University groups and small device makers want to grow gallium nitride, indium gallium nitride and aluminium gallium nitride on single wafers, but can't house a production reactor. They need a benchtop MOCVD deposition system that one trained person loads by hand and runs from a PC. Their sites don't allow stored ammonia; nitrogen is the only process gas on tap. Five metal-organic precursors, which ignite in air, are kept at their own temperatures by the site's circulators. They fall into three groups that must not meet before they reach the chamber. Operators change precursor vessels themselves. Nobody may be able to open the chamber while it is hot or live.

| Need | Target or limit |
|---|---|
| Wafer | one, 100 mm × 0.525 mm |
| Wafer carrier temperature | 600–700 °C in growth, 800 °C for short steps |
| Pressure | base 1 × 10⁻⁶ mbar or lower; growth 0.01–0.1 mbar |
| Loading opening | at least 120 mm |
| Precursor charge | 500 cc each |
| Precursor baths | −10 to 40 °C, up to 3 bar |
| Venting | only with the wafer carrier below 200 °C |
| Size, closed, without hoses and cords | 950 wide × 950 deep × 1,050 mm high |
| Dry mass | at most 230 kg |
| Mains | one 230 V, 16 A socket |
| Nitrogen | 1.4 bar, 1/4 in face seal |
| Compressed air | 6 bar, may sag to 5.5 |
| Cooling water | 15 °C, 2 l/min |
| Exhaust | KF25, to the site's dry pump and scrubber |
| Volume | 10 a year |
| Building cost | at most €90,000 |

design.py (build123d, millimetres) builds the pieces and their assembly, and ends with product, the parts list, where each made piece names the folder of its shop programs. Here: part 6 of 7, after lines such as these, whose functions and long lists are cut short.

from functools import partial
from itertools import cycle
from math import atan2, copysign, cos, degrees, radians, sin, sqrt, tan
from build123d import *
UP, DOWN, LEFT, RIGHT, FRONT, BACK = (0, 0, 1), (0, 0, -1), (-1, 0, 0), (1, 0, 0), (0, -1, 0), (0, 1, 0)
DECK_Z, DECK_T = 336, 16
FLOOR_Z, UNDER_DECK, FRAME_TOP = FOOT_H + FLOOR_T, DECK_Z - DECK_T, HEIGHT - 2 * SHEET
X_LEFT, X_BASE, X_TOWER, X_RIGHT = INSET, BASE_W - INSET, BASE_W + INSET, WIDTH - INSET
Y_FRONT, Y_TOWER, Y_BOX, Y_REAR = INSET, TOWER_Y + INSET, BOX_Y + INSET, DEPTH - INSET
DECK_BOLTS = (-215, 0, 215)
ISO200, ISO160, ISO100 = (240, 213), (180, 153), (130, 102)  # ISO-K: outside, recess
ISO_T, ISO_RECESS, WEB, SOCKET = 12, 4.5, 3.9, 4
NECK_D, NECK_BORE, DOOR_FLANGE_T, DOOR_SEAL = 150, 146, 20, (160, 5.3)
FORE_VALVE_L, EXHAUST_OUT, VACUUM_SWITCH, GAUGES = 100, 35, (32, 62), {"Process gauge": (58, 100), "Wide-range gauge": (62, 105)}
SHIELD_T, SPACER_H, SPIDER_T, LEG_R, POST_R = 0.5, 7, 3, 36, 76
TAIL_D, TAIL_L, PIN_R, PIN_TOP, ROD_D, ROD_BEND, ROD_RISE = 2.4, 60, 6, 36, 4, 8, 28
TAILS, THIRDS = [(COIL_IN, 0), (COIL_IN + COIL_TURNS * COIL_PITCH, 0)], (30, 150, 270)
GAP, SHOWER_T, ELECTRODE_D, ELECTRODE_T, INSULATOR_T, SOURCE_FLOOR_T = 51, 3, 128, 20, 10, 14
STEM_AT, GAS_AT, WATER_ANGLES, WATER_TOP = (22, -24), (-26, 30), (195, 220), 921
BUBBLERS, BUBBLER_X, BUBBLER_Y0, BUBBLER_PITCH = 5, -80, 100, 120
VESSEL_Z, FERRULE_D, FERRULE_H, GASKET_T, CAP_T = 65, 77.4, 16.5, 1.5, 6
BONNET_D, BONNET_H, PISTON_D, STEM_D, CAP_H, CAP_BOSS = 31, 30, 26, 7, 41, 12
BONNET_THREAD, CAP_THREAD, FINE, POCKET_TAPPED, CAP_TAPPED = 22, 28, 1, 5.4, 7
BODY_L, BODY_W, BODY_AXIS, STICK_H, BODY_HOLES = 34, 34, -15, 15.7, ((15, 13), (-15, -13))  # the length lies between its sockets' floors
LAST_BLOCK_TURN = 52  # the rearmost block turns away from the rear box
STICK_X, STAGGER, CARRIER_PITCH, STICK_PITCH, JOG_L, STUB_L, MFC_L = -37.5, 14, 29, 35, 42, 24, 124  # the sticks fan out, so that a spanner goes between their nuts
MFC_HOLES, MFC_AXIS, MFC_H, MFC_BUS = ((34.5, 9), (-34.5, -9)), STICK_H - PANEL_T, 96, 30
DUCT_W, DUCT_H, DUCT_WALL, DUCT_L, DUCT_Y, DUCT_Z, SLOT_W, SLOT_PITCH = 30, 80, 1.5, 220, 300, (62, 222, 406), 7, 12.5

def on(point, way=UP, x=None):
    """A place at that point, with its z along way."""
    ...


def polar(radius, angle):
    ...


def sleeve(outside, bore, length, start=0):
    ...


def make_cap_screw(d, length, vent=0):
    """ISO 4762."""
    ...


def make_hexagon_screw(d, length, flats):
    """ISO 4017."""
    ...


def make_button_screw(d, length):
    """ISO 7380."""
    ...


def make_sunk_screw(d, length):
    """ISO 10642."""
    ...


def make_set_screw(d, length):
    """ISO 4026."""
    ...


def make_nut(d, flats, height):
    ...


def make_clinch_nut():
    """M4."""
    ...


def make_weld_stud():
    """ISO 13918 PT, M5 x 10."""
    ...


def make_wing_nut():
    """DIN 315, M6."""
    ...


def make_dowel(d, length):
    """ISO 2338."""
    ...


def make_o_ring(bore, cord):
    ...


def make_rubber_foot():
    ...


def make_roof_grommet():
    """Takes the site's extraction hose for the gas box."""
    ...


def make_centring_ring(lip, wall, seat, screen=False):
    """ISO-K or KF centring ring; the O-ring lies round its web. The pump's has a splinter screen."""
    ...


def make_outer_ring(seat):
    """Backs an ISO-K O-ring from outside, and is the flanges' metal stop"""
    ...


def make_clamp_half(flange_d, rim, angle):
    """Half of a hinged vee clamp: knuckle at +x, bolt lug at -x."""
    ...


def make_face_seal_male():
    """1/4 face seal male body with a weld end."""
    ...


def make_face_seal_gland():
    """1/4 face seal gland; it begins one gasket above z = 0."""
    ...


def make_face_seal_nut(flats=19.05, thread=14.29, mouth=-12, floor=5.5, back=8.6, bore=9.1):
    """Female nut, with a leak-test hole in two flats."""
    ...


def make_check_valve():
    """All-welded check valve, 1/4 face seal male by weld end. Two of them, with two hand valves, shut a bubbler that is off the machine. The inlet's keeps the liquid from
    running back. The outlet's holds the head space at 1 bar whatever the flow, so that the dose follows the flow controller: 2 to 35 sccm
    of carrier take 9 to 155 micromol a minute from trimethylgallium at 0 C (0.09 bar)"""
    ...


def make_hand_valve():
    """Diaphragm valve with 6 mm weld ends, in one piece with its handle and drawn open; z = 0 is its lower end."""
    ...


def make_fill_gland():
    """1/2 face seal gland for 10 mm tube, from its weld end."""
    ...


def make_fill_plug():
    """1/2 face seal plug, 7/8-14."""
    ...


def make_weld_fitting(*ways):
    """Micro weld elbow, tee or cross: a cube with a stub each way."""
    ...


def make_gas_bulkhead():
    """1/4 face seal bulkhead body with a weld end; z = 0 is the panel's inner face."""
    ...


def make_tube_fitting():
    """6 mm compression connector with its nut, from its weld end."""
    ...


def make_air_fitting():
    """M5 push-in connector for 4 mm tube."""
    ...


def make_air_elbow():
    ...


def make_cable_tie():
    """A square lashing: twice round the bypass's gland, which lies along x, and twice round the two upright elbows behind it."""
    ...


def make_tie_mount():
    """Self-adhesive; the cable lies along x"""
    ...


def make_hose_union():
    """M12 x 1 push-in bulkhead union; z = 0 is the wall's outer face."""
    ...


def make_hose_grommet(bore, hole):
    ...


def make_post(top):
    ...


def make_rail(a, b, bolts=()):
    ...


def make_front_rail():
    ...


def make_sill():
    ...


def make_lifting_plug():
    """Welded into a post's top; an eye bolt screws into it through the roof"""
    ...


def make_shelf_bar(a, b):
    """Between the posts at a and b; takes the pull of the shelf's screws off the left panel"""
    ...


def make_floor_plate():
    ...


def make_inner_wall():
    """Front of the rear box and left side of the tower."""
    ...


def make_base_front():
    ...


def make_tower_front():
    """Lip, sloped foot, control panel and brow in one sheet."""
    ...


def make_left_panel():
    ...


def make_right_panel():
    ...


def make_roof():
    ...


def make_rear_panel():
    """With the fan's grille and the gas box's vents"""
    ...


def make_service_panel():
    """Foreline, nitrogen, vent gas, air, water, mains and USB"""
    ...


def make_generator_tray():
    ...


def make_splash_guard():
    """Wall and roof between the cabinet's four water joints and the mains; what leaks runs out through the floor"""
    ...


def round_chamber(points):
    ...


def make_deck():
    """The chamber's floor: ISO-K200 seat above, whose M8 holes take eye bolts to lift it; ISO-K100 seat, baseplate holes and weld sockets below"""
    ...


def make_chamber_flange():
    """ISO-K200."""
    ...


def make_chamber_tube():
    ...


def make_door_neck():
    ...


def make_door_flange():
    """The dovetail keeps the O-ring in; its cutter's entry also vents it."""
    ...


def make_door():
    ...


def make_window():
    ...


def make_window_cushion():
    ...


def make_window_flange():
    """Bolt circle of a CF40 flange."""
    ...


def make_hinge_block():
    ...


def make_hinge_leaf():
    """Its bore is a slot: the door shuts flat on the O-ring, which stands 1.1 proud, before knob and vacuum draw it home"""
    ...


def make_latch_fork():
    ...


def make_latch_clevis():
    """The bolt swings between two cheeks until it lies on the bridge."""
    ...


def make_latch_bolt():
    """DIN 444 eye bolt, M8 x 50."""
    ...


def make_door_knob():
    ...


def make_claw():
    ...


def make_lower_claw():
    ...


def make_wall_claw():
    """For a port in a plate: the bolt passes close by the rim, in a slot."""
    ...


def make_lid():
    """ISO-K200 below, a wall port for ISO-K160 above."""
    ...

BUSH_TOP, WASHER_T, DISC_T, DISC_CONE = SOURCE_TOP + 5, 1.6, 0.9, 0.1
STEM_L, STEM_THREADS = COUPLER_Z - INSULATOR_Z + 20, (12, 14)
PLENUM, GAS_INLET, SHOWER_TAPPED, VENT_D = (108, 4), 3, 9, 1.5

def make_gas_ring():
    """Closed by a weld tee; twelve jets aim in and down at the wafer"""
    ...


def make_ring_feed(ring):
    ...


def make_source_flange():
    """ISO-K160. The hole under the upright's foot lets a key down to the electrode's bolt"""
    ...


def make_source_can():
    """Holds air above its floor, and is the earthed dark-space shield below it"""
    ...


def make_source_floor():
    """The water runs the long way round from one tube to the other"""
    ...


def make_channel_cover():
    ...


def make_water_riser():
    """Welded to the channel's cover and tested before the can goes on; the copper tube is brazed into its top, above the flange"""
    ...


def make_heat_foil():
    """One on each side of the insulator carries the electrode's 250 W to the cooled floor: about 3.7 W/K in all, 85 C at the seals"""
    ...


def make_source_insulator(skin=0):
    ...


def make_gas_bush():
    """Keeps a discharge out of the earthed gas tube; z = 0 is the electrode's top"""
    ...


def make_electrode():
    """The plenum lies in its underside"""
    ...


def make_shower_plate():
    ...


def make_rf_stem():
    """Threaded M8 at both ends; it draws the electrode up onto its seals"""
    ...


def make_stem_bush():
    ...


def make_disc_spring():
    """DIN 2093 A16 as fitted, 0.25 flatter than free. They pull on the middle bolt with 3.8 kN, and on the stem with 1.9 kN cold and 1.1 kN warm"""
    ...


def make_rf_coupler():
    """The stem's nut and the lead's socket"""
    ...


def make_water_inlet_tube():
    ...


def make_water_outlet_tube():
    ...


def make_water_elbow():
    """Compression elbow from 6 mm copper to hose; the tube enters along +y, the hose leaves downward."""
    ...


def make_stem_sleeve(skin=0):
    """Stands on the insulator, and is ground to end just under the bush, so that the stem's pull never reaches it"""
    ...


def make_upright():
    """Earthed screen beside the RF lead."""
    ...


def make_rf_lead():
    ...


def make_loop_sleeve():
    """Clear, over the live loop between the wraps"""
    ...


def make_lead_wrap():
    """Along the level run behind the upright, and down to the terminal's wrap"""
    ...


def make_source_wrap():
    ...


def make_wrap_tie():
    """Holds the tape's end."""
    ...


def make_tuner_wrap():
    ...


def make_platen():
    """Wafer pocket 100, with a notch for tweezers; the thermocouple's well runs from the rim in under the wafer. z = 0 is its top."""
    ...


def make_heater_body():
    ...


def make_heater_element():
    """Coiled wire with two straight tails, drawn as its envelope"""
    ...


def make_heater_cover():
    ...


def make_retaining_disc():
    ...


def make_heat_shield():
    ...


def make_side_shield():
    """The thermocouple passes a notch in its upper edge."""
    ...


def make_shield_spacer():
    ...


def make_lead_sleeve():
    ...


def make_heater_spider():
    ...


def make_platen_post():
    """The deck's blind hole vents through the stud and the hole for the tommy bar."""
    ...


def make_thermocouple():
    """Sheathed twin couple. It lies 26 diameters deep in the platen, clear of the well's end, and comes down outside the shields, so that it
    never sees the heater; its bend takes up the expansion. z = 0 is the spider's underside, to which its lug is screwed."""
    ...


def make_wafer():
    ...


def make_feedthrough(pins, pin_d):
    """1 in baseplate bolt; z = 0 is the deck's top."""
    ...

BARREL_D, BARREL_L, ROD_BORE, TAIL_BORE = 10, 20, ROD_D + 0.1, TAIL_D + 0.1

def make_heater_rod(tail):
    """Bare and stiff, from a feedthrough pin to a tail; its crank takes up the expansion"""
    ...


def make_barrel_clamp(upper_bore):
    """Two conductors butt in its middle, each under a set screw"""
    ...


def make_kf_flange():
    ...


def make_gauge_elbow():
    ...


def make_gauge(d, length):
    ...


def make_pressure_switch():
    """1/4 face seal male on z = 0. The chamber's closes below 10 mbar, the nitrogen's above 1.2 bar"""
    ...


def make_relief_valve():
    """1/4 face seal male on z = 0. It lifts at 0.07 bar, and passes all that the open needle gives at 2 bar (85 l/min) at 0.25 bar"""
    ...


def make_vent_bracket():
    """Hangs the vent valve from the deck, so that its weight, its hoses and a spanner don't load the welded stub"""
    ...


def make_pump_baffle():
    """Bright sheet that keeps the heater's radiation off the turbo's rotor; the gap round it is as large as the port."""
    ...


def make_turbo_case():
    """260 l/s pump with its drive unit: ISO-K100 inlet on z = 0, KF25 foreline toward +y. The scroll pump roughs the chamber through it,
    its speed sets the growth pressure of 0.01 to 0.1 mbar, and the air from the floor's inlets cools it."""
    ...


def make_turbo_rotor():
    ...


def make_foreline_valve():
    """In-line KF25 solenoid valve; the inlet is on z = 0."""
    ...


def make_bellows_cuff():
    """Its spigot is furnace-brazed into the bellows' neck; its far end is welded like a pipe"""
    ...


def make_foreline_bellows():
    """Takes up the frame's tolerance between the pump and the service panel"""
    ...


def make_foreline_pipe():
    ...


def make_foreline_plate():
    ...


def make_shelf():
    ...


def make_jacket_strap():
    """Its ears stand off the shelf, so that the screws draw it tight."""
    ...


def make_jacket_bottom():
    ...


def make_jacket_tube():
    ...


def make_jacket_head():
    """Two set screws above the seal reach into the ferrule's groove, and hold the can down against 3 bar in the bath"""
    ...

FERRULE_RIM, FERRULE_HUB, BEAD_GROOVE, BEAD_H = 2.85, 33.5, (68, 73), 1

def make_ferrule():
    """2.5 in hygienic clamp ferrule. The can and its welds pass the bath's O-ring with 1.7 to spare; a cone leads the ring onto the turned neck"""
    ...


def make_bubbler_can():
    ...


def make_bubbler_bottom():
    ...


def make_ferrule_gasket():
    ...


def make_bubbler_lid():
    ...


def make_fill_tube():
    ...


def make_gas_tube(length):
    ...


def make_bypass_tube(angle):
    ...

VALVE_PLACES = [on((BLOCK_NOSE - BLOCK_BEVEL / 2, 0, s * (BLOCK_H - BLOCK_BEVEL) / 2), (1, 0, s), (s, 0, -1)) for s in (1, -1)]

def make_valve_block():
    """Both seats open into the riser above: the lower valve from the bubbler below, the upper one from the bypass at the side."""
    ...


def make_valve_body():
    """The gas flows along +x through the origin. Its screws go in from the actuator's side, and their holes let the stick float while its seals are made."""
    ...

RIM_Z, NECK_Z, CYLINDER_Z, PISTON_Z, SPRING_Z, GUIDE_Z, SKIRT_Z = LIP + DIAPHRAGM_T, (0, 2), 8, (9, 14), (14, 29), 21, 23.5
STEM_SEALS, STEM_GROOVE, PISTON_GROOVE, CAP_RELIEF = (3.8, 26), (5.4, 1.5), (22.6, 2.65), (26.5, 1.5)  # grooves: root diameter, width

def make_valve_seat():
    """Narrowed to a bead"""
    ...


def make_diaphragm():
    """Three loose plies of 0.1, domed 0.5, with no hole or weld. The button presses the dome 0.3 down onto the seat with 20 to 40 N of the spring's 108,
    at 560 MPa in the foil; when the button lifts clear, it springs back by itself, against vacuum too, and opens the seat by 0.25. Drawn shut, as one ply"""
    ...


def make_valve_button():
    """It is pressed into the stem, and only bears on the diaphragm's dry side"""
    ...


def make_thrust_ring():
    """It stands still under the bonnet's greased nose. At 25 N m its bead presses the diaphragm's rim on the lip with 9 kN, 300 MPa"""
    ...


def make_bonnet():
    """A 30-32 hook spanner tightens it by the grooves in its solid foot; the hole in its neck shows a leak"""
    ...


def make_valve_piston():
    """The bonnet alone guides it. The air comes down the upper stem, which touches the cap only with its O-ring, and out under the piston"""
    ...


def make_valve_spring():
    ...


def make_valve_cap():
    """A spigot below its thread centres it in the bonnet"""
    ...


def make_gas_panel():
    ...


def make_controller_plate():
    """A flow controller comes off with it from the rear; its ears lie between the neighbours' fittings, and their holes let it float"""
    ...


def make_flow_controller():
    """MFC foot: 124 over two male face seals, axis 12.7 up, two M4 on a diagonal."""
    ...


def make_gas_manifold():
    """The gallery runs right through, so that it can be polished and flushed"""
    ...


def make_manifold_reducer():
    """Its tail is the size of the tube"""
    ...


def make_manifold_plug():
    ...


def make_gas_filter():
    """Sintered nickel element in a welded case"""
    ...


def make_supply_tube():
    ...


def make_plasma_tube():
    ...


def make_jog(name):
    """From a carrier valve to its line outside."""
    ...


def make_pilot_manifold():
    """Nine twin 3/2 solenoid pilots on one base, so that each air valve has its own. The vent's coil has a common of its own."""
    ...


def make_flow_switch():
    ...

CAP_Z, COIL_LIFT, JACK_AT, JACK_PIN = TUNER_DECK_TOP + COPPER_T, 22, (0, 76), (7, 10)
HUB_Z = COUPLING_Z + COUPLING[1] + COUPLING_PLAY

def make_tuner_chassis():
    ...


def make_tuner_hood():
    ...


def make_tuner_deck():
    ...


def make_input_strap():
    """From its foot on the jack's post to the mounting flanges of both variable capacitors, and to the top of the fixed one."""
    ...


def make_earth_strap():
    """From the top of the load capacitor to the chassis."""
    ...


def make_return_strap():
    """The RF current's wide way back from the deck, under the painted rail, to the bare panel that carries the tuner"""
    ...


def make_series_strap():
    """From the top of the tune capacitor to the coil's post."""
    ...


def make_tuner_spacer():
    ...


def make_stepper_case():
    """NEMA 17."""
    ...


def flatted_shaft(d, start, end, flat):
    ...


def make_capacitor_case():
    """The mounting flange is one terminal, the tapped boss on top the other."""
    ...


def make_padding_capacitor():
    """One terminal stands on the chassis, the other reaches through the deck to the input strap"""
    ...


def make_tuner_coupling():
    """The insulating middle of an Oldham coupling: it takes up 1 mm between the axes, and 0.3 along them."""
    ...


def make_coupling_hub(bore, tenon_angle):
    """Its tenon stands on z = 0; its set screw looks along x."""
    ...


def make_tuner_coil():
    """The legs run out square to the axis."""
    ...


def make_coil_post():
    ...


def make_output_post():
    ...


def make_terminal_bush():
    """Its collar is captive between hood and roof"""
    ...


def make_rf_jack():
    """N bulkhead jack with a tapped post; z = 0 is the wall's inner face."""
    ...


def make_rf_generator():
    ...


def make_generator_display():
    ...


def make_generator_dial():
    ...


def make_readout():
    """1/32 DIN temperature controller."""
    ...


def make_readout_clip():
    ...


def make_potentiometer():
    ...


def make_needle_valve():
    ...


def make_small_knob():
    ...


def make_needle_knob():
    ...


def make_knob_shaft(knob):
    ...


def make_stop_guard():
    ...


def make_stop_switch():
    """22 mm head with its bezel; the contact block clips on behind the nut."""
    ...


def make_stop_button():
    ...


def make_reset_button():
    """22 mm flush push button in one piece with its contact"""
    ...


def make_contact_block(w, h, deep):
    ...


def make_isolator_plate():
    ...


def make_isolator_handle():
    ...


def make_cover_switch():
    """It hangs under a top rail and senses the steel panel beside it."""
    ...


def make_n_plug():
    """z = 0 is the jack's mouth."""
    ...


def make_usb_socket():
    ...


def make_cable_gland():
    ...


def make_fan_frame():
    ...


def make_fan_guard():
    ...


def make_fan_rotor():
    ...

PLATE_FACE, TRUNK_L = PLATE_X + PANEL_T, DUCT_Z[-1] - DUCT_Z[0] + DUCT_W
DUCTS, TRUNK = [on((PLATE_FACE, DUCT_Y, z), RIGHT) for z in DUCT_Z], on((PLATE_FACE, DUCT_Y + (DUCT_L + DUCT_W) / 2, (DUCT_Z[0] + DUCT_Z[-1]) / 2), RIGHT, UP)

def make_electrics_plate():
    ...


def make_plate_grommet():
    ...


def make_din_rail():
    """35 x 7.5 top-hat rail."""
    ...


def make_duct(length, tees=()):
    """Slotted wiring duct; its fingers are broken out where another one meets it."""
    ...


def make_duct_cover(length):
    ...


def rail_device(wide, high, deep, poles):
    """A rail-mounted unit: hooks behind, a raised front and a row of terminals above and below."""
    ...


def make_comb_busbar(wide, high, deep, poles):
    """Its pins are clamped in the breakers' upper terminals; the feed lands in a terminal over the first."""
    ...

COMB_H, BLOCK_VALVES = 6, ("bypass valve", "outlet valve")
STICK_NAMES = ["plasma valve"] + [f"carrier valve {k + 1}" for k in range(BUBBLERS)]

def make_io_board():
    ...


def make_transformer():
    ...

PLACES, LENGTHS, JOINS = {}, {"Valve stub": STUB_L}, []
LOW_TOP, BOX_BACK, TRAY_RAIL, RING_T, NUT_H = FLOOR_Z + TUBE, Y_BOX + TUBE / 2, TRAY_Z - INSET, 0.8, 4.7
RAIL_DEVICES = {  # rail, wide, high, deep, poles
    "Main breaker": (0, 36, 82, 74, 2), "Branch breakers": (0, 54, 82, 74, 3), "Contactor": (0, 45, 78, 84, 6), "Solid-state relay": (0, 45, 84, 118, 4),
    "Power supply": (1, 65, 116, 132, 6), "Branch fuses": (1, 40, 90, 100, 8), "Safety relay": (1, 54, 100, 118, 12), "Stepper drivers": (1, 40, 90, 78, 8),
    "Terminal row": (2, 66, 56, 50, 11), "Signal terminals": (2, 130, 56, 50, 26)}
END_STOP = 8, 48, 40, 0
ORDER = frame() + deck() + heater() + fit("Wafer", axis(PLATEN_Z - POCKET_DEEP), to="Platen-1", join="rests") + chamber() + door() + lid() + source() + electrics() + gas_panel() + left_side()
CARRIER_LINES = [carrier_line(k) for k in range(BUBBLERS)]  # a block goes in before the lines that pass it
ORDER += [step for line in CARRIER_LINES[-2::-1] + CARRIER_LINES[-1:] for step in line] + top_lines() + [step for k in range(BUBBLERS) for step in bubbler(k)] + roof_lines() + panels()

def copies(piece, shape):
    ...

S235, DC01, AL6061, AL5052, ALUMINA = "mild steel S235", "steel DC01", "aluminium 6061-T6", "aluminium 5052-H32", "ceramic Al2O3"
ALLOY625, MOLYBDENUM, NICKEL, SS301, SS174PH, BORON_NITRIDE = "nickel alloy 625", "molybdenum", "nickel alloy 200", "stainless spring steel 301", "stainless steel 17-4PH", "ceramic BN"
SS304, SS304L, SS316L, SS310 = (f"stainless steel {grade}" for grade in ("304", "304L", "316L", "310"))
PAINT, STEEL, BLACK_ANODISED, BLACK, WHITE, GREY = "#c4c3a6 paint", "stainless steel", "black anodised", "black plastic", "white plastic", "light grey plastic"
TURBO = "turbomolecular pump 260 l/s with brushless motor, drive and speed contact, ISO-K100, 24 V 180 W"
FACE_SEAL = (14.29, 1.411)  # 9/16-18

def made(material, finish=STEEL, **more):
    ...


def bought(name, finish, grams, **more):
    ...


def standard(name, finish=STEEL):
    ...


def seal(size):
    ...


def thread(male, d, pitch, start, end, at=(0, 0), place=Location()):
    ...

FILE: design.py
def pocket_thread(place):
    return thread(False, BONNET_THREAD, FINE, 0, -POCKET_TAPPED, place=place)


def with_folders(pieces):
    return {name: piece if "bought" in piece else {"folder": name.lower().replace(" ", "_"), **piece} for name, piece in pieces.items()}


GROWTH_VALVES, PURGE_VALVES = (["supply valve", *STICK_NAMES] + [f"{name} {k + 1}" for k in range(BUBBLERS)] for name in BLOCK_VALVES[::-1])

if __name__ == "__main__":
    assembly = Compound(children=[
        *copies("Floor plate", make_floor_plate()),  # Floor plate
        *copies("Tall post", make_post(FRAME_TOP)),  # Tall post
        *copies("Short post", make_post(UNDER_DECK)),  # Short post
        *copies("Base rail", make_rail(Y_FRONT, Y_BOX, DECK_BOLTS)),  # Base rail
        *copies("Front rail", make_front_rail()),  # Front rail
        *copies("Box rail", make_rail(X_LEFT, X_TOWER)),  # Box rail
        *copies("Box side rail", make_rail(Y_BOX, Y_REAR)),  # Box side rail
        *copies("Rear rail", make_rail(X_LEFT, X_RIGHT)),  # Rear rail
        *copies("Tower side rail", make_rail(Y_TOWER, Y_BOX)),  # Tower side rail
        *copies("Right rail", make_rail(Y_TOWER, Y_REAR)),  # Right rail
        *copies("Tower rail", make_rail(X_TOWER, X_RIGHT)),  # Tower rail
        *copies("Sill", make_sill()),  # Sill
        *copies("Lifting plug", make_lifting_plug()),  # Lifting plug
        *copies("Shelf bar", make_shelf_bar(Y_FRONT, Y_BOX)),  # Shelf bar
        *copies("Rear shelf bar", make_shelf_bar(Y_BOX, Y_REAR)),  # Rear shelf bar
        *copies("Generator tray", make_generator_tray()),  # Generator tray
        *copies("Inner wall", make_inner_wall()),  # Inner wall
        *copies("Base front", make_base_front()),  # Base front
        *copies("Tower front", make_tower_front()),  # Tower front
        *copies("Left panel", make_left_panel()),  # Left panel
        *copies("Right panel", make_right_panel()),  # Right panel
        *copies("Roof", make_roof()),  # Roof
        *copies("Rear panel", make_rear_panel()),  # Rear panel
        *copies("Service panel", make_service_panel()),  # Service panel
        *copies("Splash guard", make_splash_guard()),  # Splash guard
        *copies("Deck", make_deck()),  # Deck
        *copies("Rubber foot", make_rubber_foot()),  # Rubber foot
        *copies("Roof grommet", make_roof_grommet()),  # Roof grommet
        *copies("Hose grommet", make_hose_grommet(6, 10)),  # Hose grommet
        *copies("Loom grommet", make_hose_grommet(15, 20)),  # Loom grommet
        *copies("Chamber tube", make_chamber_tube()),  # Chamber tube
        *copies("Chamber flange", make_chamber_flange()),  # Chamber flange
        *copies("Door neck", make_door_neck()),  # Door neck
        *copies("Door flange", make_door_flange()),  # Door flange
        *copies("Door", make_door()),  # Door
        *copies("Window flange", make_window_flange()),  # Window flange
        *copies("Window", make_window()),  # Window
        *copies("Window cushion", make_window_cushion()),  # Window cushion
        *copies("Hinge block", make_hinge_block()),  # Hinge block
        *copies("Hinge leaf", make_hinge_leaf()),  # Hinge leaf
        *copies("Latch fork", make_latch_fork()),  # Latch fork
        *copies("Latch clevis", make_latch_clevis()),  # Latch clevis
        *copies("Lid", make_lid()),  # Lid
        *copies("Claw", make_claw()),  # Claw
        *copies("Lower claw", make_lower_claw()),  # Lower claw
        *copies("Wall claw", make_wall_claw()),  # Wall claw
        *copies("Hinge pin", make_dowel(8, 100)),  # Hinge pin
        *copies("Hinge washer", sleeve(16, 8.2, 1)),  # Hinge washer
        *copies("Latch pin", make_dowel(8, 24)),  # Latch pin
        *copies("Latch bolt", make_latch_bolt()),  # Latch bolt
        *copies("Door knob", make_door_knob()),  # Door knob
        *copies("Door O-ring", make_o_ring(*DOOR_SEAL)),  # Door O-ring
        *copies("Window O-ring", make_o_ring(38, 3)),  # Window O-ring
        *copies("Centring ring ISO200", make_centring_ring(ISO200[1] - 0.3, 3, 212)),  # Centring ring ISO200
        *copies("O-ring ISO200", make_o_ring(212, 5.3)),  # O-ring ISO200
        *copies("Outer ring ISO200", make_outer_ring(212)),  # Outer ring ISO200
        *copies("Centring ring ISO160", make_centring_ring(ISO160[1] - 0.3, 3, 152)),  # Centring ring ISO160
        *copies("O-ring ISO160", make_o_ring(152, 5.3)),  # O-ring ISO160
        *copies("Outer ring ISO160", make_outer_ring(152)),  # Outer ring ISO160
        *copies("Gas ring", make_gas_ring()),  # Gas ring
        *copies("Upper ring feed", make_ring_feed(0)),  # Upper ring feed
        *copies("Middle ring feed", make_ring_feed(1)),  # Middle ring feed
        *copies("Lower ring feed", make_ring_feed(2)),  # Lower ring feed
        *copies("Source flange", make_source_flange()),  # Source flange
        *copies("Source can", make_source_can()),  # Source can
        *copies("Source floor", make_source_floor()),  # Source floor
        *copies("Channel cover", make_channel_cover()),  # Channel cover
        *copies("Water riser", make_water_riser()),  # Water riser
        *copies("Water inlet tube", make_water_inlet_tube()),  # Water inlet tube
        *copies("Water outlet tube", make_water_outlet_tube()),  # Water outlet tube
        *copies("Source insulator", make_source_insulator()),  # Source insulator
        *copies("Heat foil", make_heat_foil()),  # Heat foil
        *copies("Gas bush", make_gas_bush()),  # Gas bush
        *copies("Electrode", make_electrode()),  # Electrode
        *copies("Shower plate", make_shower_plate()),  # Shower plate
        *copies("RF stem", make_rf_stem()),  # RF stem
        *copies("Stem sleeve", make_stem_sleeve()),  # Stem sleeve
        *copies("Stem bush", make_stem_bush()),  # Stem bush
        *copies("Disc spring", make_disc_spring()),  # Disc spring
        *copies("RF coupler", make_rf_coupler()),  # RF coupler
        *copies("Upright", make_upright()),  # Upright
        *copies("RF lead", make_rf_lead()),  # RF lead
        *copies("Source wrap", make_source_wrap()),  # Source wrap
        *copies("Wrap tie", make_wrap_tie()),  # Wrap tie
        *copies("Loop sleeve", make_loop_sleeve()),  # Loop sleeve
        *copies("Lead wrap", make_lead_wrap()),  # Lead wrap
        *copies("Tuner wrap", make_tuner_wrap()),  # Tuner wrap
        *copies("Water elbow", make_water_elbow()),  # Water elbow
        *copies("Platen", make_platen()),  # Platen
        *copies("Heater body", make_heater_body()),  # Heater body
        *copies("Heater cover", make_heater_cover()),  # Heater cover
        *copies("Retaining disc", make_retaining_disc()),  # Retaining disc
        *copies("Heat shield", make_heat_shield()),  # Heat shield
        *copies("Side shield", make_side_shield()),  # Side shield
        *copies("Heater spider", make_heater_spider()),  # Heater spider
        *copies("Platen post", make_platen_post()),  # Platen post
        *copies("Shield spacer", make_shield_spacer()),  # Shield spacer
        *copies("Lead sleeve", make_lead_sleeve()),  # Lead sleeve
        *copies("Inner heater rod", make_heater_rod(0)),  # Inner heater rod
        *copies("Outer heater rod", make_heater_rod(1)),  # Outer heater rod
        *copies("Pin clamp", make_barrel_clamp(ROD_BORE)),  # Pin clamp
        *copies("Tail clamp", make_barrel_clamp(TAIL_BORE)),  # Tail clamp
        *copies("Heater element", make_heater_element()),  # Heater element
        *copies("Thermocouple", make_thermocouple()),  # Thermocouple
        *copies("Platen bolt", make_cap_screw(6, 16, VENT_D)),  # Platen bolt
        *copies("Spider screw", make_cap_screw(4, 10, 1)),  # Spider screw
        *copies("Heater screw", make_cap_screw(4, 30)),  # Heater screw
        *copies("Wafer", make_wafer()),  # Wafer
        *copies("Power feedthrough", make_feedthrough(2, ROD_D)),  # Power feedthrough
        *copies("Thermocouple feedthrough", make_feedthrough(4, 1.5)),  # Thermocouple feedthrough
        *copies("Feedthrough nut", make_nut(25.4, 32, 9)),  # Feedthrough nut
        *copies("Feedthrough O-ring", make_o_ring(28, 2.5)),  # Feedthrough O-ring
        *copies("Stem seal", make_o_ring(20, 2.5)),  # Stem seal
        *copies("Gas seal", make_o_ring(14, 2.5)),  # Gas seal
        *copies("Gauge elbow", make_gauge_elbow()),  # Gauge elbow
        *copies("KF25 flange", make_kf_flange()),  # KF25 flange
        *copies("Foreline pipe", make_foreline_pipe()),  # Foreline pipe
        *copies("Foreline bellows", make_foreline_bellows()),  # Foreline bellows
        *copies("Bellows cuff", make_bellows_cuff()),  # Bellows cuff
        *copies("Foreline plate", make_foreline_plate()),  # Foreline plate
        *copies("Turbo pump", make_turbo_case()),  # Turbo pump
        *copies("Turbo rotor", make_turbo_rotor()),  # Turbo rotor
        *copies("Centring ring ISO100", make_centring_ring(ISO100[1] - 0.3, 3, 101, True)),  # Centring ring ISO100
        *copies("O-ring ISO100", make_o_ring(101, 5.3)),  # O-ring ISO100
        *copies("Outer ring ISO100", make_outer_ring(101)),  # Outer ring ISO100
        *copies("Centring ring KF25", make_centring_ring(26, 1.5, 28)),  # Centring ring KF25
        *copies("O-ring KF25", make_o_ring(28, 5)),  # O-ring KF25
        *copies("KF clamp half", make_clamp_half(40, 6 + WEB, 15)),  # KF clamp half
        *copies("Process gauge", make_gauge(*GAUGES["Process gauge"])),  # Process gauge
        *copies("Wide-range gauge", make_gauge(*GAUGES["Wide-range gauge"])),  # Wide-range gauge
        *copies("Foreline valve", make_foreline_valve()),  # Foreline valve
        *copies("Vacuum switch", make_pressure_switch()),  # Vacuum switch
        *copies("Relief valve", make_relief_valve()),  # Relief valve
        *copies("Vent bracket", make_vent_bracket()),  # Vent bracket
        *copies("Pump baffle", make_pump_baffle()),  # Pump baffle
        *copies("Shelf", make_shelf()),  # Shelf
        *copies("Jacket strap", make_jacket_strap()),  # Jacket strap
        *copies("Jacket tube", make_jacket_tube()),  # Jacket tube
        *copies("Jacket bottom", make_jacket_bottom()),  # Jacket bottom
        *copies("Jacket head", make_jacket_head()),  # Jacket head
        *copies("Bubbler can", make_bubbler_can()),  # Bubbler can
        *copies("Bubbler bottom", make_bubbler_bottom()),  # Bubbler bottom
        *copies("Ferrule", make_ferrule()),  # Ferrule
        *copies("Bubbler lid", make_bubbler_lid()),  # Bubbler lid
        *copies("Fill tube", make_fill_tube()),  # Fill tube
        *copies("Tube fitting", make_tube_fitting()),  # Tube fitting
        *copies("Bath O-ring", make_o_ring(64, 3)),  # Bath O-ring
        *copies("Ferrule gasket", make_ferrule_gasket()),  # Ferrule gasket
        *copies("Ferrule clamp half", make_clamp_half(FERRULE_D, 2 * FERRULE_RIM + GASKET_T, 20)),  # Ferrule clamp half
        *copies("Clamp pin", make_dowel(4, 16)),  # Clamp pin
        *copies("Wing nut", make_wing_nut()),  # Wing nut
        *copies("Fill gland", make_fill_gland()),  # Fill gland
        *copies("Fill nut", make_face_seal_nut(27, 22.23, -14.2, 5, 8.2, 15.5)),  # Fill nut
        *copies("Fill gasket", sleeve(19.8, 11.2, 0.7)),  # Fill gasket
        *copies("Fill plug", make_fill_plug()),  # Fill plug
        *copies("Valve block", make_valve_block()),  # Valve block

        *copies("Valve body", make_valve_body()),  # Valve body
        *copies("Valve seat", make_valve_seat()),  # Valve seat
        *copies("Valve button", make_valve_button()),  # Valve button
        *copies("Diaphragm", make_diaphragm()),  # Diaphragm
        *copies("Thrust ring", make_thrust_ring()),  # Thrust ring
        *copies("Bonnet", make_bonnet()),  # Bonnet
        *copies("Valve piston", make_valve_piston()),  # Valve piston
        *copies("Valve spring", make_valve_spring()),  # Valve spring
        *copies("Valve cap", make_valve_cap()),  # Valve cap
        *copies("Piston O-ring", make_o_ring(22.3, 2)),  # Piston O-ring
        *copies("Stem O-ring", make_o_ring(5.2, 1)),  # Stem O-ring
        *copies("Air fitting", make_air_fitting()),  # Air fitting
        *copies("Air elbow", make_air_elbow()),  # Air elbow
        *copies("Cable tie", make_cable_tie()),  # Cable tie
        *copies("Tie mount", make_tie_mount()),  # Tie mount
        *copies("Gas panel", make_gas_panel()),  # Gas panel
        *copies("Controller plate", make_controller_plate()),  # Controller plate
        *copies("Gas manifold", make_gas_manifold()),  # Gas manifold
        *copies("Manifold reducer", make_manifold_reducer()),  # Manifold reducer
        *copies("Manifold plug", make_manifold_plug()),  # Manifold plug
        *copies("Supply tube", make_supply_tube()),  # Supply tube
        *copies("Plasma tube", make_plasma_tube()),  # Plasma tube
        *copies("Inner jog", make_jog("Inner jog")),  # Inner jog
        *copies("Outer jog", make_jog("Outer jog")),  # Outer jog
        *copies("Bypass tube", make_bypass_tube(0)),  # Bypass tube
        *copies("Rear bypass tube", make_bypass_tube(LAST_BLOCK_TURN)),  # Rear bypass tube
        *copies("Carrier stub", make_gas_tube(LENGTHS["Carrier stub"])),  # Carrier stub
        *copies("Valve stub", make_gas_tube(LENGTHS["Valve stub"])),  # Valve stub
        *copies("Source gas tube", make_gas_tube(LENGTHS["Source gas tube"])),  # Source gas tube
        *copies("Feed stub", make_gas_tube(LENGTHS["Feed stub"])),  # Feed stub
        *copies("Dip tube", make_gas_tube(LENGTHS["Dip tube"])),  # Dip tube
        *copies("Carrier outrun", make_gas_tube(LENGTHS["Carrier outrun"])),  # Carrier outrun
        *copies("Short outrun", make_gas_tube(LENGTHS["Short outrun"])),  # Short outrun
        *copies("Carrier run 1", make_gas_tube(LENGTHS["Carrier run 1"])),  # Carrier run 1
        *copies("Carrier run 2", make_gas_tube(LENGTHS["Carrier run 2"])),  # Carrier run 2
        *copies("Carrier run 3", make_gas_tube(LENGTHS["Carrier run 3"])),  # Carrier run 3
        *copies("Carrier run 4", make_gas_tube(LENGTHS["Carrier run 4"])),  # Carrier run 4
        *copies("Carrier run 5", make_gas_tube(LENGTHS["Carrier run 5"])),  # Carrier run 5
        *copies("Carrier drop 1", make_gas_tube(LENGTHS["Carrier drop 1"])),  # Carrier drop 1
        *copies("Carrier drop 2", make_gas_tube(LENGTHS["Carrier drop 2"])),  # Carrier drop 2
        *copies("Carrier drop 3", make_gas_tube(LENGTHS["Carrier drop 3"])),  # Carrier drop 3
        *copies("Carrier drop 4", make_gas_tube(LENGTHS["Carrier drop 4"])),  # Carrier drop 4
        *copies("Riser", make_gas_tube(LENGTHS["Riser"])),  # Riser
        *copies("Branch B", make_gas_tube(LENGTHS["Branch B"])),  # Branch B
        *copies("Branch C", make_gas_tube(LENGTHS["Branch C"])),  # Branch C
        *copies("Header 1", make_gas_tube(LENGTHS["Header 1"])),  # Header 1
        *copies("Header 2", make_gas_tube(LENGTHS["Header 2"])),  # Header 2
        *copies("Header 3", make_gas_tube(LENGTHS["Header 3"])),  # Header 3
        *copies("Header 4", make_gas_tube(LENGTHS["Header 4"])),  # Header 4
        *copies("Header 5", make_gas_tube(LENGTHS["Header 5"])),  # Header 5
        *copies("Cross line A", make_gas_tube(LENGTHS["Cross line A"])),  # Cross line A
        *copies("Cross line B", make_gas_tube(LENGTHS["Cross line B"])),  # Cross line B
        *copies("Cross line C", make_gas_tube(LENGTHS["Cross line C"])),  # Cross line C
        *copies("Plasma riser", make_gas_tube(LENGTHS["Plasma riser"])),  # Plasma riser
        *copies("Plasma line", make_gas_tube(LENGTHS["Plasma line"])),  # Plasma line
        *copies("Face seal male", make_face_seal_male()),  # Face seal male
        *copies("Face seal gland", make_face_seal_gland()),  # Face seal gland
        *copies("Face seal nut", make_face_seal_nut()),  # Face seal nut
        *copies("Face seal gasket", sleeve(11.9, 5.6, 0.7)),  # Face seal gasket
        *copies("Inlet check valve", make_check_valve()),  # Inlet check valve
        *copies("Outlet check valve", make_check_valve()),  # Outlet check valve
        *copies("Hand valve", make_hand_valve()),  # Hand valve
        *copies("Weld elbow", make_weld_fitting(UP, RIGHT)),  # Weld elbow
        *copies("Weld tee", make_weld_fitting(UP, DOWN, RIGHT)),  # Weld tee
        *copies("Weld cross", make_weld_fitting(UP, DOWN, RIGHT, LEFT)),  # Weld cross
        *copies("Gas bulkhead", make_gas_bulkhead()),  # Gas bulkhead
        *copies("Bulkhead nut", make_nut(14.29, 19.05, 5)),  # Bulkhead nut
        *copies("Gas filter", make_gas_filter()),  # Gas filter
        *copies("Nitrogen switch", make_pressure_switch()),  # Nitrogen switch
        *copies("Flow controller", make_flow_controller()),  # Flow controller
        *copies("Pilot manifold", make_pilot_manifold()),  # Pilot manifold
        *copies("Hose union", make_hose_union()),  # Hose union
        *copies("Tuner chassis", make_tuner_chassis()),  # Tuner chassis
        *copies("Tuner hood", make_tuner_hood()),  # Tuner hood
        *copies("Tuner deck", make_tuner_deck()),  # Tuner deck
        *copies("Tuner coupling", make_tuner_coupling()),  # Tuner coupling
        *copies("Motor hub", make_coupling_hub(5, 0)),  # Motor hub
        *copies("Capacitor hub", make_coupling_hub(6, 90)),  # Capacitor hub
        *copies("Tuner coil", make_tuner_coil()),  # Tuner coil
        *copies("Coil post", make_coil_post()),  # Coil post
        *copies("Output post", make_output_post()),  # Output post
        *copies("Terminal bush", make_terminal_bush()),  # Terminal bush
        *copies("Input strap", make_input_strap()),  # Input strap
        *copies("Earth strap", make_earth_strap()),  # Earth strap
        *copies("Return strap", make_return_strap()),  # Return strap
        *copies("Series strap", make_series_strap()),  # Series strap
        *copies("Tuner spacer", make_tuner_spacer()),  # Tuner spacer
        *copies("Stepper", make_stepper_case()),  # Stepper
        *copies("Stepper shaft", flatted_shaft(5, -30, 18, (5, 18))),  # Stepper shaft
        *copies("Capacitor", make_capacitor_case()),  # Capacitor
        *copies("Capacitor shaft", flatted_shaft(6, HUB_Z - CAP_Z, 40, (HUB_Z - CAP_Z, -8))),  # Capacitor shaft
        *copies("Padding capacitor", make_padding_capacitor()),  # Padding capacitor
        *copies("RF jack", make_rf_jack()),  # RF jack
        *copies("RF jack nut", make_nut(15.88, 19, 3)),  # RF jack nut
        *copies("RF generator", make_rf_generator()),  # RF generator
        *copies("Generator display", make_generator_display()),  # Generator display
        *copies("Generator dial", make_generator_dial()),  # Generator dial
        *copies("Readout", make_readout()),  # Readout
        *copies("Readout clip", make_readout_clip()),  # Readout clip
        *copies("Potentiometer", make_potentiometer()),  # Potentiometer
        *copies("Potentiometer shaft", make_knob_shaft("Small knob")),  # Potentiometer shaft
        *copies("Needle valve", make_needle_valve()),  # Needle valve
        *copies("Needle valve shaft", make_knob_shaft("Needle knob")),  # Needle valve shaft
        *copies("Small knob", make_small_knob()),  # Small knob
        *copies("Needle knob", make_needle_knob()),  # Needle knob
        *copies("Knob cap", sleeve(16, 0, 1.5)),  # Knob cap
        *copies("Stop guard", make_stop_guard()),  # Stop guard
        *copies("Stop switch", make_stop_switch()),  # Stop switch
        *copies("Stop button", make_stop_button()),  # Stop button
        *copies("Stop contacts", make_contact_block(30, 38, 32)),  # Stop contacts
        *copies("Reset button", make_reset_button()),  # Reset button
        *copies("Isolator plate", make_isolator_plate()),  # Isolator plate
        *copies("Isolator handle", make_isolator_handle()),  # Isolator handle
        *copies("Cover switch", make_cover_switch()),  # Cover switch
        *copies("N plug", make_n_plug()),  # N plug
        *copies("End stop", rail_device(*END_STOP)),  # End stop
        *copies("Isolator", make_contact_block(48, 60, 55)),  # Isolator
        *copies("USB socket", make_usb_socket()),  # USB socket
        *copies("Mains gland", make_cable_gland()),  # Mains gland
        *copies("Fan", make_fan_frame()),  # Fan
        *copies("Fan rotor", make_fan_rotor()),  # Fan rotor
        *copies("Fan guard", make_fan_guard()),  # Fan guard
        *copies("Plate grommet", make_plate_grommet()),  # Plate grommet
        *copies("Duct", make_duct(DUCT_L)),  # Duct
        *copies("Trunk duct", make_duct(TRUNK_L, [z - TRUNK.position.Z for z in DUCT_Z])),  # Trunk duct
        *copies("Duct cover", make_duct_cover(DUCT_L)),  # Duct cover
        *copies("Trunk cover", make_duct_cover(TRUNK_L)),  # Trunk cover
        *copies("Electrics plate", make_electrics_plate()),  # Electrics plate
        *copies("IO board", make_io_board()),  # IO board
        *copies("DIN rail", make_din_rail()),  # DIN rail
        *copies("Main breaker", rail_device(*RAIL_DEVICES["Main breaker"][1:])),  # Main breaker
        *copies("Branch breakers", rail_device(*RAIL_DEVICES["Branch breakers"][1:])),  # Branch breakers
        *copies("Comb busbar", make_comb_busbar(*RAIL_DEVICES["Branch breakers"][1:])),  # Comb busbar
        *copies("Contactor", rail_device(*RAIL_DEVICES["Contactor"][1:])),  # Contactor
        *copies("Solid-state relay", rail_device(*RAIL_DEVICES["Solid-state relay"][1:])),  # Solid-state relay
        *copies("Terminal row", rail_device(*RAIL_DEVICES["Terminal row"][1:])),  # Terminal row
        *copies("Power supply", rail_device(*RAIL_DEVICES["Power supply"][1:])),  # Power supply
        *copies("Branch fuses", rail_device(*RAIL_DEVICES["Branch fuses"][1:])),  # Branch fuses
        *copies("Safety relay", rail_device(*RAIL_DEVICES["Safety relay"][1:])),  # Safety relay
        *copies("Stepper drivers", rail_device(*RAIL_DEVICES["Stepper drivers"][1:])),  # Stepper drivers
        *copies("Signal terminals", rail_device(*RAIL_DEVICES["Signal terminals"][1:])),  # Signal terminals
        *copies("Transformer", make_transformer()),  # Transformer
        *copies("Flow switch", make_flow_switch()),  # Flow switch
        *copies("Board standoff", sleeve(4.2, 3, 10)),  # Board standoff
        *copies("Earth stud", sleeve(5, 0, 16)),  # Earth stud
        *copies("Weld stud", make_weld_stud()),  # Weld stud
        *copies("Panel screw", make_button_screw(4, 8)),  # Panel screw
        *copies("Fan screw", make_button_screw(4, 35)),  # Fan screw
        *copies("Valve screw", make_button_screw(4, 40)),  # Valve screw
        *copies("Lock nut M4", make_nut(4, 7, 5)),  # Lock nut M4
        *copies("Clinch nut", make_clinch_nut()),  # Clinch nut
        *copies("Screw M3x6", make_cap_screw(3, 6)),  # Screw M3x6
        *copies("Screw M4x10", make_hexagon_screw(4, 10, 7)),  # Screw M4x10
        *copies("Screw M4x12", make_cap_screw(4, 12)),  # Screw M4x12
        *copies("Screw M4x16", make_cap_screw(4, 16)),  # Screw M4x16
        *copies("Screw M4x20", make_cap_screw(4, 20)),  # Screw M4x20
        *copies("Screw M5x8", make_cap_screw(5, 8)),  # Screw M5x8
        *copies("Earth screw", make_hexagon_screw(5, 10, 8)),  # Earth screw
        *copies("Hinge leaf screw", make_cap_screw(5, 12)),  # Hinge leaf screw
        *copies("Hinge block screw", make_cap_screw(5, 25)),  # Hinge block screw
        *copies("Latch screw", make_cap_screw(5, 16)),  # Latch screw
        *copies("Screw M6x25", make_cap_screw(6, 25)),  # Screw M6x25
        *copies("Screw M6x10", make_cap_screw(6, 10)),  # Screw M6x10
        *copies("Screw M8x35", make_cap_screw(8, 35)),  # Screw M8x35
        *copies("Screw M8x45", make_cap_screw(8, 45)),  # Screw M8x45
        *copies("Screw M8x50", make_cap_screw(8, 50)),  # Screw M8x50
        *copies("Shower screw", make_sunk_screw(3, 8)),  # Shower screw
        *copies("Controller screw", make_sunk_screw(4, 8)),  # Controller screw
        *copies("Set screw M3x4", make_set_screw(3, 4)),  # Set screw M3x4
        *copies("Set screw M3x6", make_set_screw(3, 6)),  # Set screw M3x6
        *copies("Set screw M4x10", make_set_screw(4, 10)),  # Set screw M4x10
        *copies("Washer M8", sleeve(16, 8.4, WASHER_T)),  # Washer M8
        *copies("Nut M5", make_nut(5, 8, NUT_H)),  # Nut M5
        *copies("Nut M10", make_nut(10, 16, 5)),  # Nut M10
        *copies("Nut M12", make_nut(12, 18, 6)),  # Nut M12
        *copies("Nut M16", make_nut(16, 22, 5)),  # Nut M16
        *copies("Nut M22", make_nut(22, 27, 6)),  # Nut M22
    ])

    product = {
        "name": "Benchtop plasma-assisted MOCVD system",
        "yearly": 10,
        "pieces": with_folders({
            # Cabinet
            "Floor plate": made(S235, PAINT),
            "Tall post": made(S235, PAINT),
            "Short post": made(S235, PAINT),
            "Base rail": made(S235, PAINT),
            "Front rail": made(S235, PAINT),
            "Box rail": made(S235, PAINT),
            "Box side rail": made(S235, PAINT),
            "Rear rail": made(S235, PAINT),
            "Tower side rail": made(S235, PAINT),
            "Right rail": made(S235, PAINT),
            "Tower rail": made(S235, PAINT),
            "Sill": made(S235, PAINT),
            "Lifting plug": made(S235, PAINT),
            "Shelf bar": made(S235, PAINT),
            "Rear shelf bar": made(S235, PAINT),
            "Generator tray": made(DC01, PAINT),
            "Inner wall": made(DC01, PAINT),
            "Base front": made(DC01, PAINT),
            "Tower front": made(DC01, PAINT),
            "Left panel": made(DC01, PAINT),
            "Right panel": made(DC01, PAINT),
            "Roof": made(DC01, PAINT),
            "Rear panel": made(DC01, PAINT),
            "Service panel": made(DC01, PAINT),
            "Splash guard": made(AL5052, "aluminium"),
            "Deck": made(SS304, threads=[thread(False, 6, 1, DECK_Z, DECK_Z - 9, at) for at in round_chamber(polar(POST_R, a) for a in THIRDS)]),
            "Rubber foot": bought("rubber foot 24 x 10 with M6 stud", "black rubber", 12, threads=[thread(True, 6, 1, 0, 10)]),
            "Roof grommet": bought("rubber grommet 44", "black rubber", 15, material="rubber EPDM"),
            "Hose grommet": bought("rubber grommet 10 for a 6 hose", "black rubber", 0.6, material="rubber EPDM"),
            "Loom grommet": bought("rubber grommet 20 with a 15 bore", "black rubber", 1.5, material="rubber EPDM"),
            # Chamber and door
            "Chamber tube": made(SS304L),
            "Chamber flange": made(SS304L),
            "Door neck": made(SS304L),
            "Door flange": made(SS304L),
            "Door": made(SS304L),
            "Window flange": made(SS304L),
            "Window": made("quartz glass", "clear"),
            "Window cushion": made("rubber FKM", "black rubber"),
            "Hinge block": made(AL6061, BLACK_ANODISED),
            "Hinge leaf": made(AL6061, BLACK_ANODISED),
            "Latch fork": made(AL6061, BLACK_ANODISED),
            "Latch clevis": made(AL6061, BLACK_ANODISED),
            "Lid": made(SS304L),
            "Claw": made(AL6061, "aluminium"),
            "Lower claw": made(AL6061, "aluminium"),
            "Wall claw": made(AL6061, "aluminium"),
            "Hinge pin": standard("ISO2338 8x100"),
            "Hinge washer": bought("bronze thrust washer 8 x 16 x 1", "bronze", 1),
            "Latch pin": standard("ISO2338 8x24"),
            "Latch bolt": bought("eye bolt DIN 444 M8x50, stainless", STEEL, 24, threads=[thread(True, 8, 1.25, 50, 28)]),
            "Door knob": bought("lobed knob 62 with M8 insert", BLACK, 70, threads=[thread(False, 8, 1.25, 0, 24)]),
            "Door O-ring": seal("160x5.3"),  # 60 Shore A: about 1.3 kN brings the door to its metal stop, and the atmosphere gives 2.2
            "Window O-ring": seal("38x3"),
            "Centring ring ISO200": bought("ISO-K200 centring ring", "aluminium", 40),
            "O-ring ISO200": seal("212x5.3"),
            "Outer ring ISO200": bought("ISO-K200 outer ring", "aluminium", 27),
            "Centring ring ISO160": bought("ISO-K160 centring ring", "aluminium", 29),
            "O-ring ISO160": seal("152x5.3"),
            "Outer ring ISO160": bought("ISO-K160 outer ring", "aluminium", 20),
            # Gas rings and plasma source
            "Gas ring": made(SS316L),
            "Upper ring feed": made(SS316L),
            "Middle ring feed": made(SS316L),
            "Lower ring feed": made(SS316L),
            "Source flange": made(SS304L),
            "Source can": made(SS304L),
            "Source floor": made(SS304L),
            "Channel cover": made(SS304L),
            "Water riser": made(SS304L),
            "Water inlet tube": made("copper", "copper"),
            "Water outlet tube": made("copper", "copper"),
            "Source insulator": made(ALUMINA, WHITE),
            "Heat foil": made("graphite", "dark grey plastic"),
            "Gas bush": made(ALUMINA, WHITE),
            "Electrode": made(AL6061, "aluminium", threads=[thread(False, 8, 1.25, ELECTRODE_T, ELECTRODE_T - 11, STEM_AT)]),
            "Shower plate": made(AL6061, "aluminium"),
            "RF stem": made("copper", "copper", threads=[thread(True, 8, 1.25, 0, STEM_THREADS[0]), thread(True, 8, 1.25, STEM_L, STEM_L - STEM_THREADS[1])]),
            "Stem sleeve": made(ALUMINA, WHITE),
            "Stem bush": made("PEEK", "#b8a888 plastic"),
            "Disc spring": bought("disc spring DIN 2093 A16, stainless", STEEL, 1, material=SS301),
            "RF coupler": made("copper", "copper", threads=[thread(False, 8, 1.25, 0, 11)]),
            "Upright": made(SS304),
            "RF lead": made("copper", "copper"),
            "Source wrap": bought("self-fusing silicone tape, wound on", "#303236 rubber", 28, material="silicone"),
            "Wrap tie": bought("cable tie 2.5 x 75", BLACK, 0.2, material="PA6", flexible=True),
            "Loop sleeve": bought("clear silicone sleeving 6 x 1", "clear", 4, material="silicone"),
            "Lead wrap": bought("self-fusing silicone tape, wound along the lead", "black rubber", 19, material="silicone"),
            "Tuner wrap": bought("self-fusing silicone tape, wound on the terminal", "black rubber", 10, material="silicone"),
            "Water elbow": bought("compression elbow 6 mm, stainless", STEEL, 30),
            # Heated platen
            "Platen": made(ALLOY625),
            "Heater body": made(BORON_NITRIDE, WHITE),
            "Heater cover": made(BORON_NITRIDE, WHITE),
            "Retaining disc": made(MOLYBDENUM),  # it follows the heater body to 1200 C
            "Heat shield": made(SS310),
            "Side shield": made(SS310),
            "Heater spider": made(SS310),
            "Platen post": made(SS304L, threads=[thread(True, 6, 1, -8, -2)]),
            "Shield spacer": made(ALUMINA, WHITE),
            "Lead sleeve": made(ALUMINA, WHITE),
            "Inner heater rod": made(NICKEL, "nickel"),
            "Outer heater rod": made(NICKEL, "nickel"),
            "Pin clamp": made(NICKEL, "nickel"),
            "Tail clamp": made(NICKEL, "nickel"),
            "Heater element": bought("stranded molybdenum heater coil 48 V 1500 W", "blackened steel", 25),
            "Thermocouple": bought("twin type K thermocouple, 1.5 alloy 600 sheath, with lug, ceramic end seal and bare tails", STEEL, 5),
            "Platen bolt": bought("vented cap screw M6x16, molybdenum", STEEL, 8, material=MOLYBDENUM, threads=[thread(True, 6, 1, 0, -16)]),
            "Spider screw": bought("vented cap screw M4x10, stainless", STEEL, 1.9, material=SS316L, threads=[thread(True, 4, 0.7, 0, -10)]),
            "Heater screw": bought("cap screw M4x30, molybdenum", STEEL, 5, material=MOLYBDENUM, threads=[thread(True, 4, 0.7, 0, -30)]),
            "Wafer": bought("sapphire wafer 100 mm", "#6f7f9a plastic", 16, material="crystal sapphire", prop=True),
            "Power feedthrough": bought("baseplate feedthrough 1 in, 2 pins 40 A", STEEL, 190, threads=[thread(True, 25.4, 1.814, -36, -12)]),
            "Thermocouple feedthrough": bought("baseplate feedthrough 1 in, 2 type K pairs", STEEL, 170, threads=[thread(True, 25.4, 1.814, -36, -12)]),
            "Feedthrough nut": bought("nut 1-14, stainless", STEEL, 27, threads=[thread(False, 25.4, 1.814, 0, 9)]),
            "Feedthrough O-ring": seal("28x2.5"),
            "Stem seal": seal("20x2.5"),
            "Gas seal": seal("14x2.5"),
            # Vacuum
            "Gauge elbow": made(SS304L),
            "KF25 flange": made(SS304L),
            "Foreline pipe": made(SS304L),
            "Foreline bellows": made(SS316L),
            "Bellows cuff": made(SS316L),
            "Foreline plate": made(SS304L),
            "Turbo pump": bought(TURBO, "aluminium", 5700),
            "Turbo rotor": bought(TURBO, "aluminium", 900),
            "Centring ring ISO100": bought("ISO-K100 centring ring with splinter screen", STEEL, 70),
            "O-ring ISO100": seal("101x5.3"),
            "Outer ring ISO100": bought("ISO-K100 outer ring", "aluminium", 14),
            "Centring ring KF25": bought("KF25 centring ring", STEEL, 10),
            "O-ring KF25": seal("28x5"),
            "KF clamp half": bought("KF25 hinged clamp", "aluminium", 35),
            "Process gauge": bought("capacitance gauge 1 Torr, KF25, 24 V 1 W", "aluminium", 350),
            "Wide-range gauge": bought("Pirani and cold-cathode gauge, KF25, 24 V 2 W", "#b02a24 paint", 700),
            "Foreline valve": bought("in-line solenoid valve KF25, 24 V 9 W", "aluminium", 950),
            "Vacuum switch": bought("vacuum switch 10 mbar, face seal 1/4, 24 V 1 A", STEEL, 180, threads=[thread(True, *FACE_SEAL, -4.8, -15.7)]),
            "Relief valve": bought("relief valve 0.07 bar, Cv 0.5, face seal 1/4", STEEL, 90, material=SS316L, threads=[thread(True, *FACE_SEAL, -4.8, -15.7)]),
            "Vent bracket": made(AL6061, "aluminium"),
            "Pump baffle": made(AL5052, "aluminium"),
            # Bubblers and baths
            "Shelf": made(AL6061, "aluminium"),
            "Jacket strap": made(SS304),
            "Jacket tube": made(SS304),
            "Jacket bottom": made(SS304),
            "Jacket head": made(SS304),
            "Bubbler can": made(SS316L),
            "Bubbler bottom": made(SS316L),
            "Ferrule": made(SS316L),
            "Bubbler lid": made(SS316L),
            "Fill tube": made(SS316L),
            "Tube fitting": bought("compression weld connector 6 mm, stainless", STEEL, 26, material=SS316L),
            "Bath O-ring": seal("64x3"),
            "Ferrule gasket": bought("clamp gasket 2.5 in, FKM", "black rubber", 7, material="rubber FKM"),
            "Ferrule clamp half": bought("hinged hygienic clamp 2.5 in, stainless", "chrome", 170),
            "Clamp pin": standard("ISO2338 4x16"),
            "Wing nut": standard("DIN315 M6"),
            "Fill gland": bought("face seal gland 1/2 with 10 mm weld end", STEEL, 24, material=SS316L),
            "Fill nut": bought("face seal female nut 1/2", STEEL, 52, material=SS316L, threads=[thread(False, 22.23, 1.814, -14.2, 0)]),
            "Fill gasket": bought("face seal gasket 1/2, nickel", STEEL, 1, material=NICKEL),
            "Fill plug": bought("face seal plug 1/2", STEEL, 70, material=SS316L, threads=[thread(True, 22.23, 1.814, 4.8, 16)]),
            # Air valves
            "Valve block": made(SS316L, threads=[pocket_thread(place) for place in VALVE_PLACES]),
            "Valve body": made(SS316L, threads=[pocket_thread(Pos(0, 0, -BODY_AXIS))]),
            "Valve seat": made("PCTFE", WHITE),
            "Valve button": made("PEEK", "#b8a888 plastic"),
            "Diaphragm": bought("valve diaphragm 20.6, three plies of 0.1 spring foil, domed 0.5", STEEL, 0.8, material=SS301, flexible=True),
            "Thrust ring": made(SS174PH),
            "Bonnet": made(AL6061, "aluminium", threads=[thread(True, BONNET_THREAD, FINE, -POCKET_TAPPED, 0), thread(False, CAP_THREAD, FINE, BONNET_H, BONNET_H - CAP_TAPPED)]),
            "Valve piston": made("stainless steel 303"),
            "Valve spring": made(SS301),
            "Valve cap": made(AL6061, "aluminium", threads=[thread(True, CAP_THREAD, FINE, SKIRT_Z, BONNET_H - CAP_RELIEF[1])]),
            "Piston O-ring": seal("22.3x2"),
            "Stem O-ring": seal("5.2x1"),
            "Air fitting": bought("push-in connector M5, 4 mm", "brass", 4, threads=[thread(True, 5, 0.8, 0, -4)]),
            "Air elbow": bought("barbed elbow for 4 x 2.5 hose", "#c8501e plastic", 0.6),
            "Tie mount": bought("self-adhesive tie mount 18 x 18", WHITE, 0.7, material="PA6"),
            "Cable tie": bought("cable tie 2.5 x 100", BLACK, 0.3, material="PA6", flexible=True),
            # Gas lines and gas panel
            "Gas panel": made(AL5052, "aluminium"),
            "Controller plate": made(AL5052, "aluminium"),
            "Gas manifold": made(SS316L),
            "Manifold reducer": made(SS316L),
            "Manifold plug": made(SS316L),
            "Supply tube": made(SS316L),
            "Plasma tube": made(SS316L),
            "Inner jog": made(SS316L),
            "Outer jog": made(SS316L),
            "Bypass tube": made(SS316L),
            "Rear bypass tube": made(SS316L),
            **{name: made(SS316L) for name in LENGTHS},
            "Face seal male": bought("face seal male body 1/4 with 6 mm weld end", STEEL, 23, material=SS316L, threads=[thread(True, *FACE_SEAL, -4.8, -15.7)]),
            "Face seal gland": bought("face seal gland 1/4 with 6 mm weld end", STEEL, 8, material=SS316L),
            "Face seal nut": bought("face seal female nut 1/4", STEEL, 26, material=SS316L, threads=[thread(False, *FACE_SEAL, -12, 0)]),
            "Face seal gasket": bought("face seal gasket 1/4, nickel", STEEL, 0.5, material=NICKEL),
            "Inlet check valve": bought("all-welded check valve, opens at 0.7 bar from face seal 1/4 to 6 mm weld end, FFKM poppet", STEEL, 30, material=SS316L, threads=[thread(True, *FACE_SEAL, -4.8, -15.7)]),
            "Outlet check valve": bought("all-welded check valve, opens at 1 bar from 6 mm weld end to face seal 1/4, FFKM poppet", STEEL, 30, material=SS316L, threads=[thread(True, *FACE_SEAL, -4.8, -15.7)]),
            "Hand valve": bought("hand-operated diaphragm valve with 6 mm weld ends", STEEL, 180, material=SS316L),
            "Weld elbow": bought("micro weld elbow 6 mm", STEEL, 4, material=SS316L),
            "Weld tee": bought("micro weld tee 6 mm", STEEL, 5, material=SS316L),
            "Weld cross": bought("micro weld cross 6 mm", STEEL, 5.5, material=SS316L),
            "Gas bulkhead": bought("face seal bulkhead body 1/4", STEEL, 45, material=SS316L, threads=[thread(True, *FACE_SEAL, 25.2, 0)]),
            "Bulkhead nut": bought("bulkhead nut 9/16-18", STEEL, 6, threads=[thread(False, *FACE_SEAL, 0, 5)]),
            "Gas filter": bought("in-line gas filter 3 nm with 6 mm weld ends", STEEL, 60, material=SS316L),
            "Nitrogen switch": bought("pressure switch 1.2 bar, face seal 1/4, 24 V 1 A", STEEL, 150, threads=[thread(True, *FACE_SEAL, -4.8, -15.7)]),
            "Flow controller": bought("mass flow controller, nitrogen, normally closed, RS-485, 24 V 4 W", "black paint", 850, threads=[thread(False, 4, 0.7, 0, 7, at) for at in MFC_HOLES] + [thread(True, *FACE_SEAL, -4.8, -17, place=on((way[0] * MFC_L / 2, 0, MFC_AXIS), way)) for way in (LEFT, RIGHT)]),
            "Pilot manifold": bought("manifold of eighteen 3/2 solenoid pilots, two commons, 24 V 0.4 W each", "light grey plastic", 650),
            "Hose union": bought("push-in bulkhead union M12 x 1", "nickel", 14, threads=[thread(True, 12, 1, -20, 0)]),
            # RF tuner
            "Tuner chassis": made(AL5052, "aluminium"),
            "Tuner hood": made(AL5052, "aluminium"),
            "Tuner deck": made("G10 laminate", "#9db58a plastic"),
            "Tuner coupling": made("PEEK", "#b8a888 plastic"),
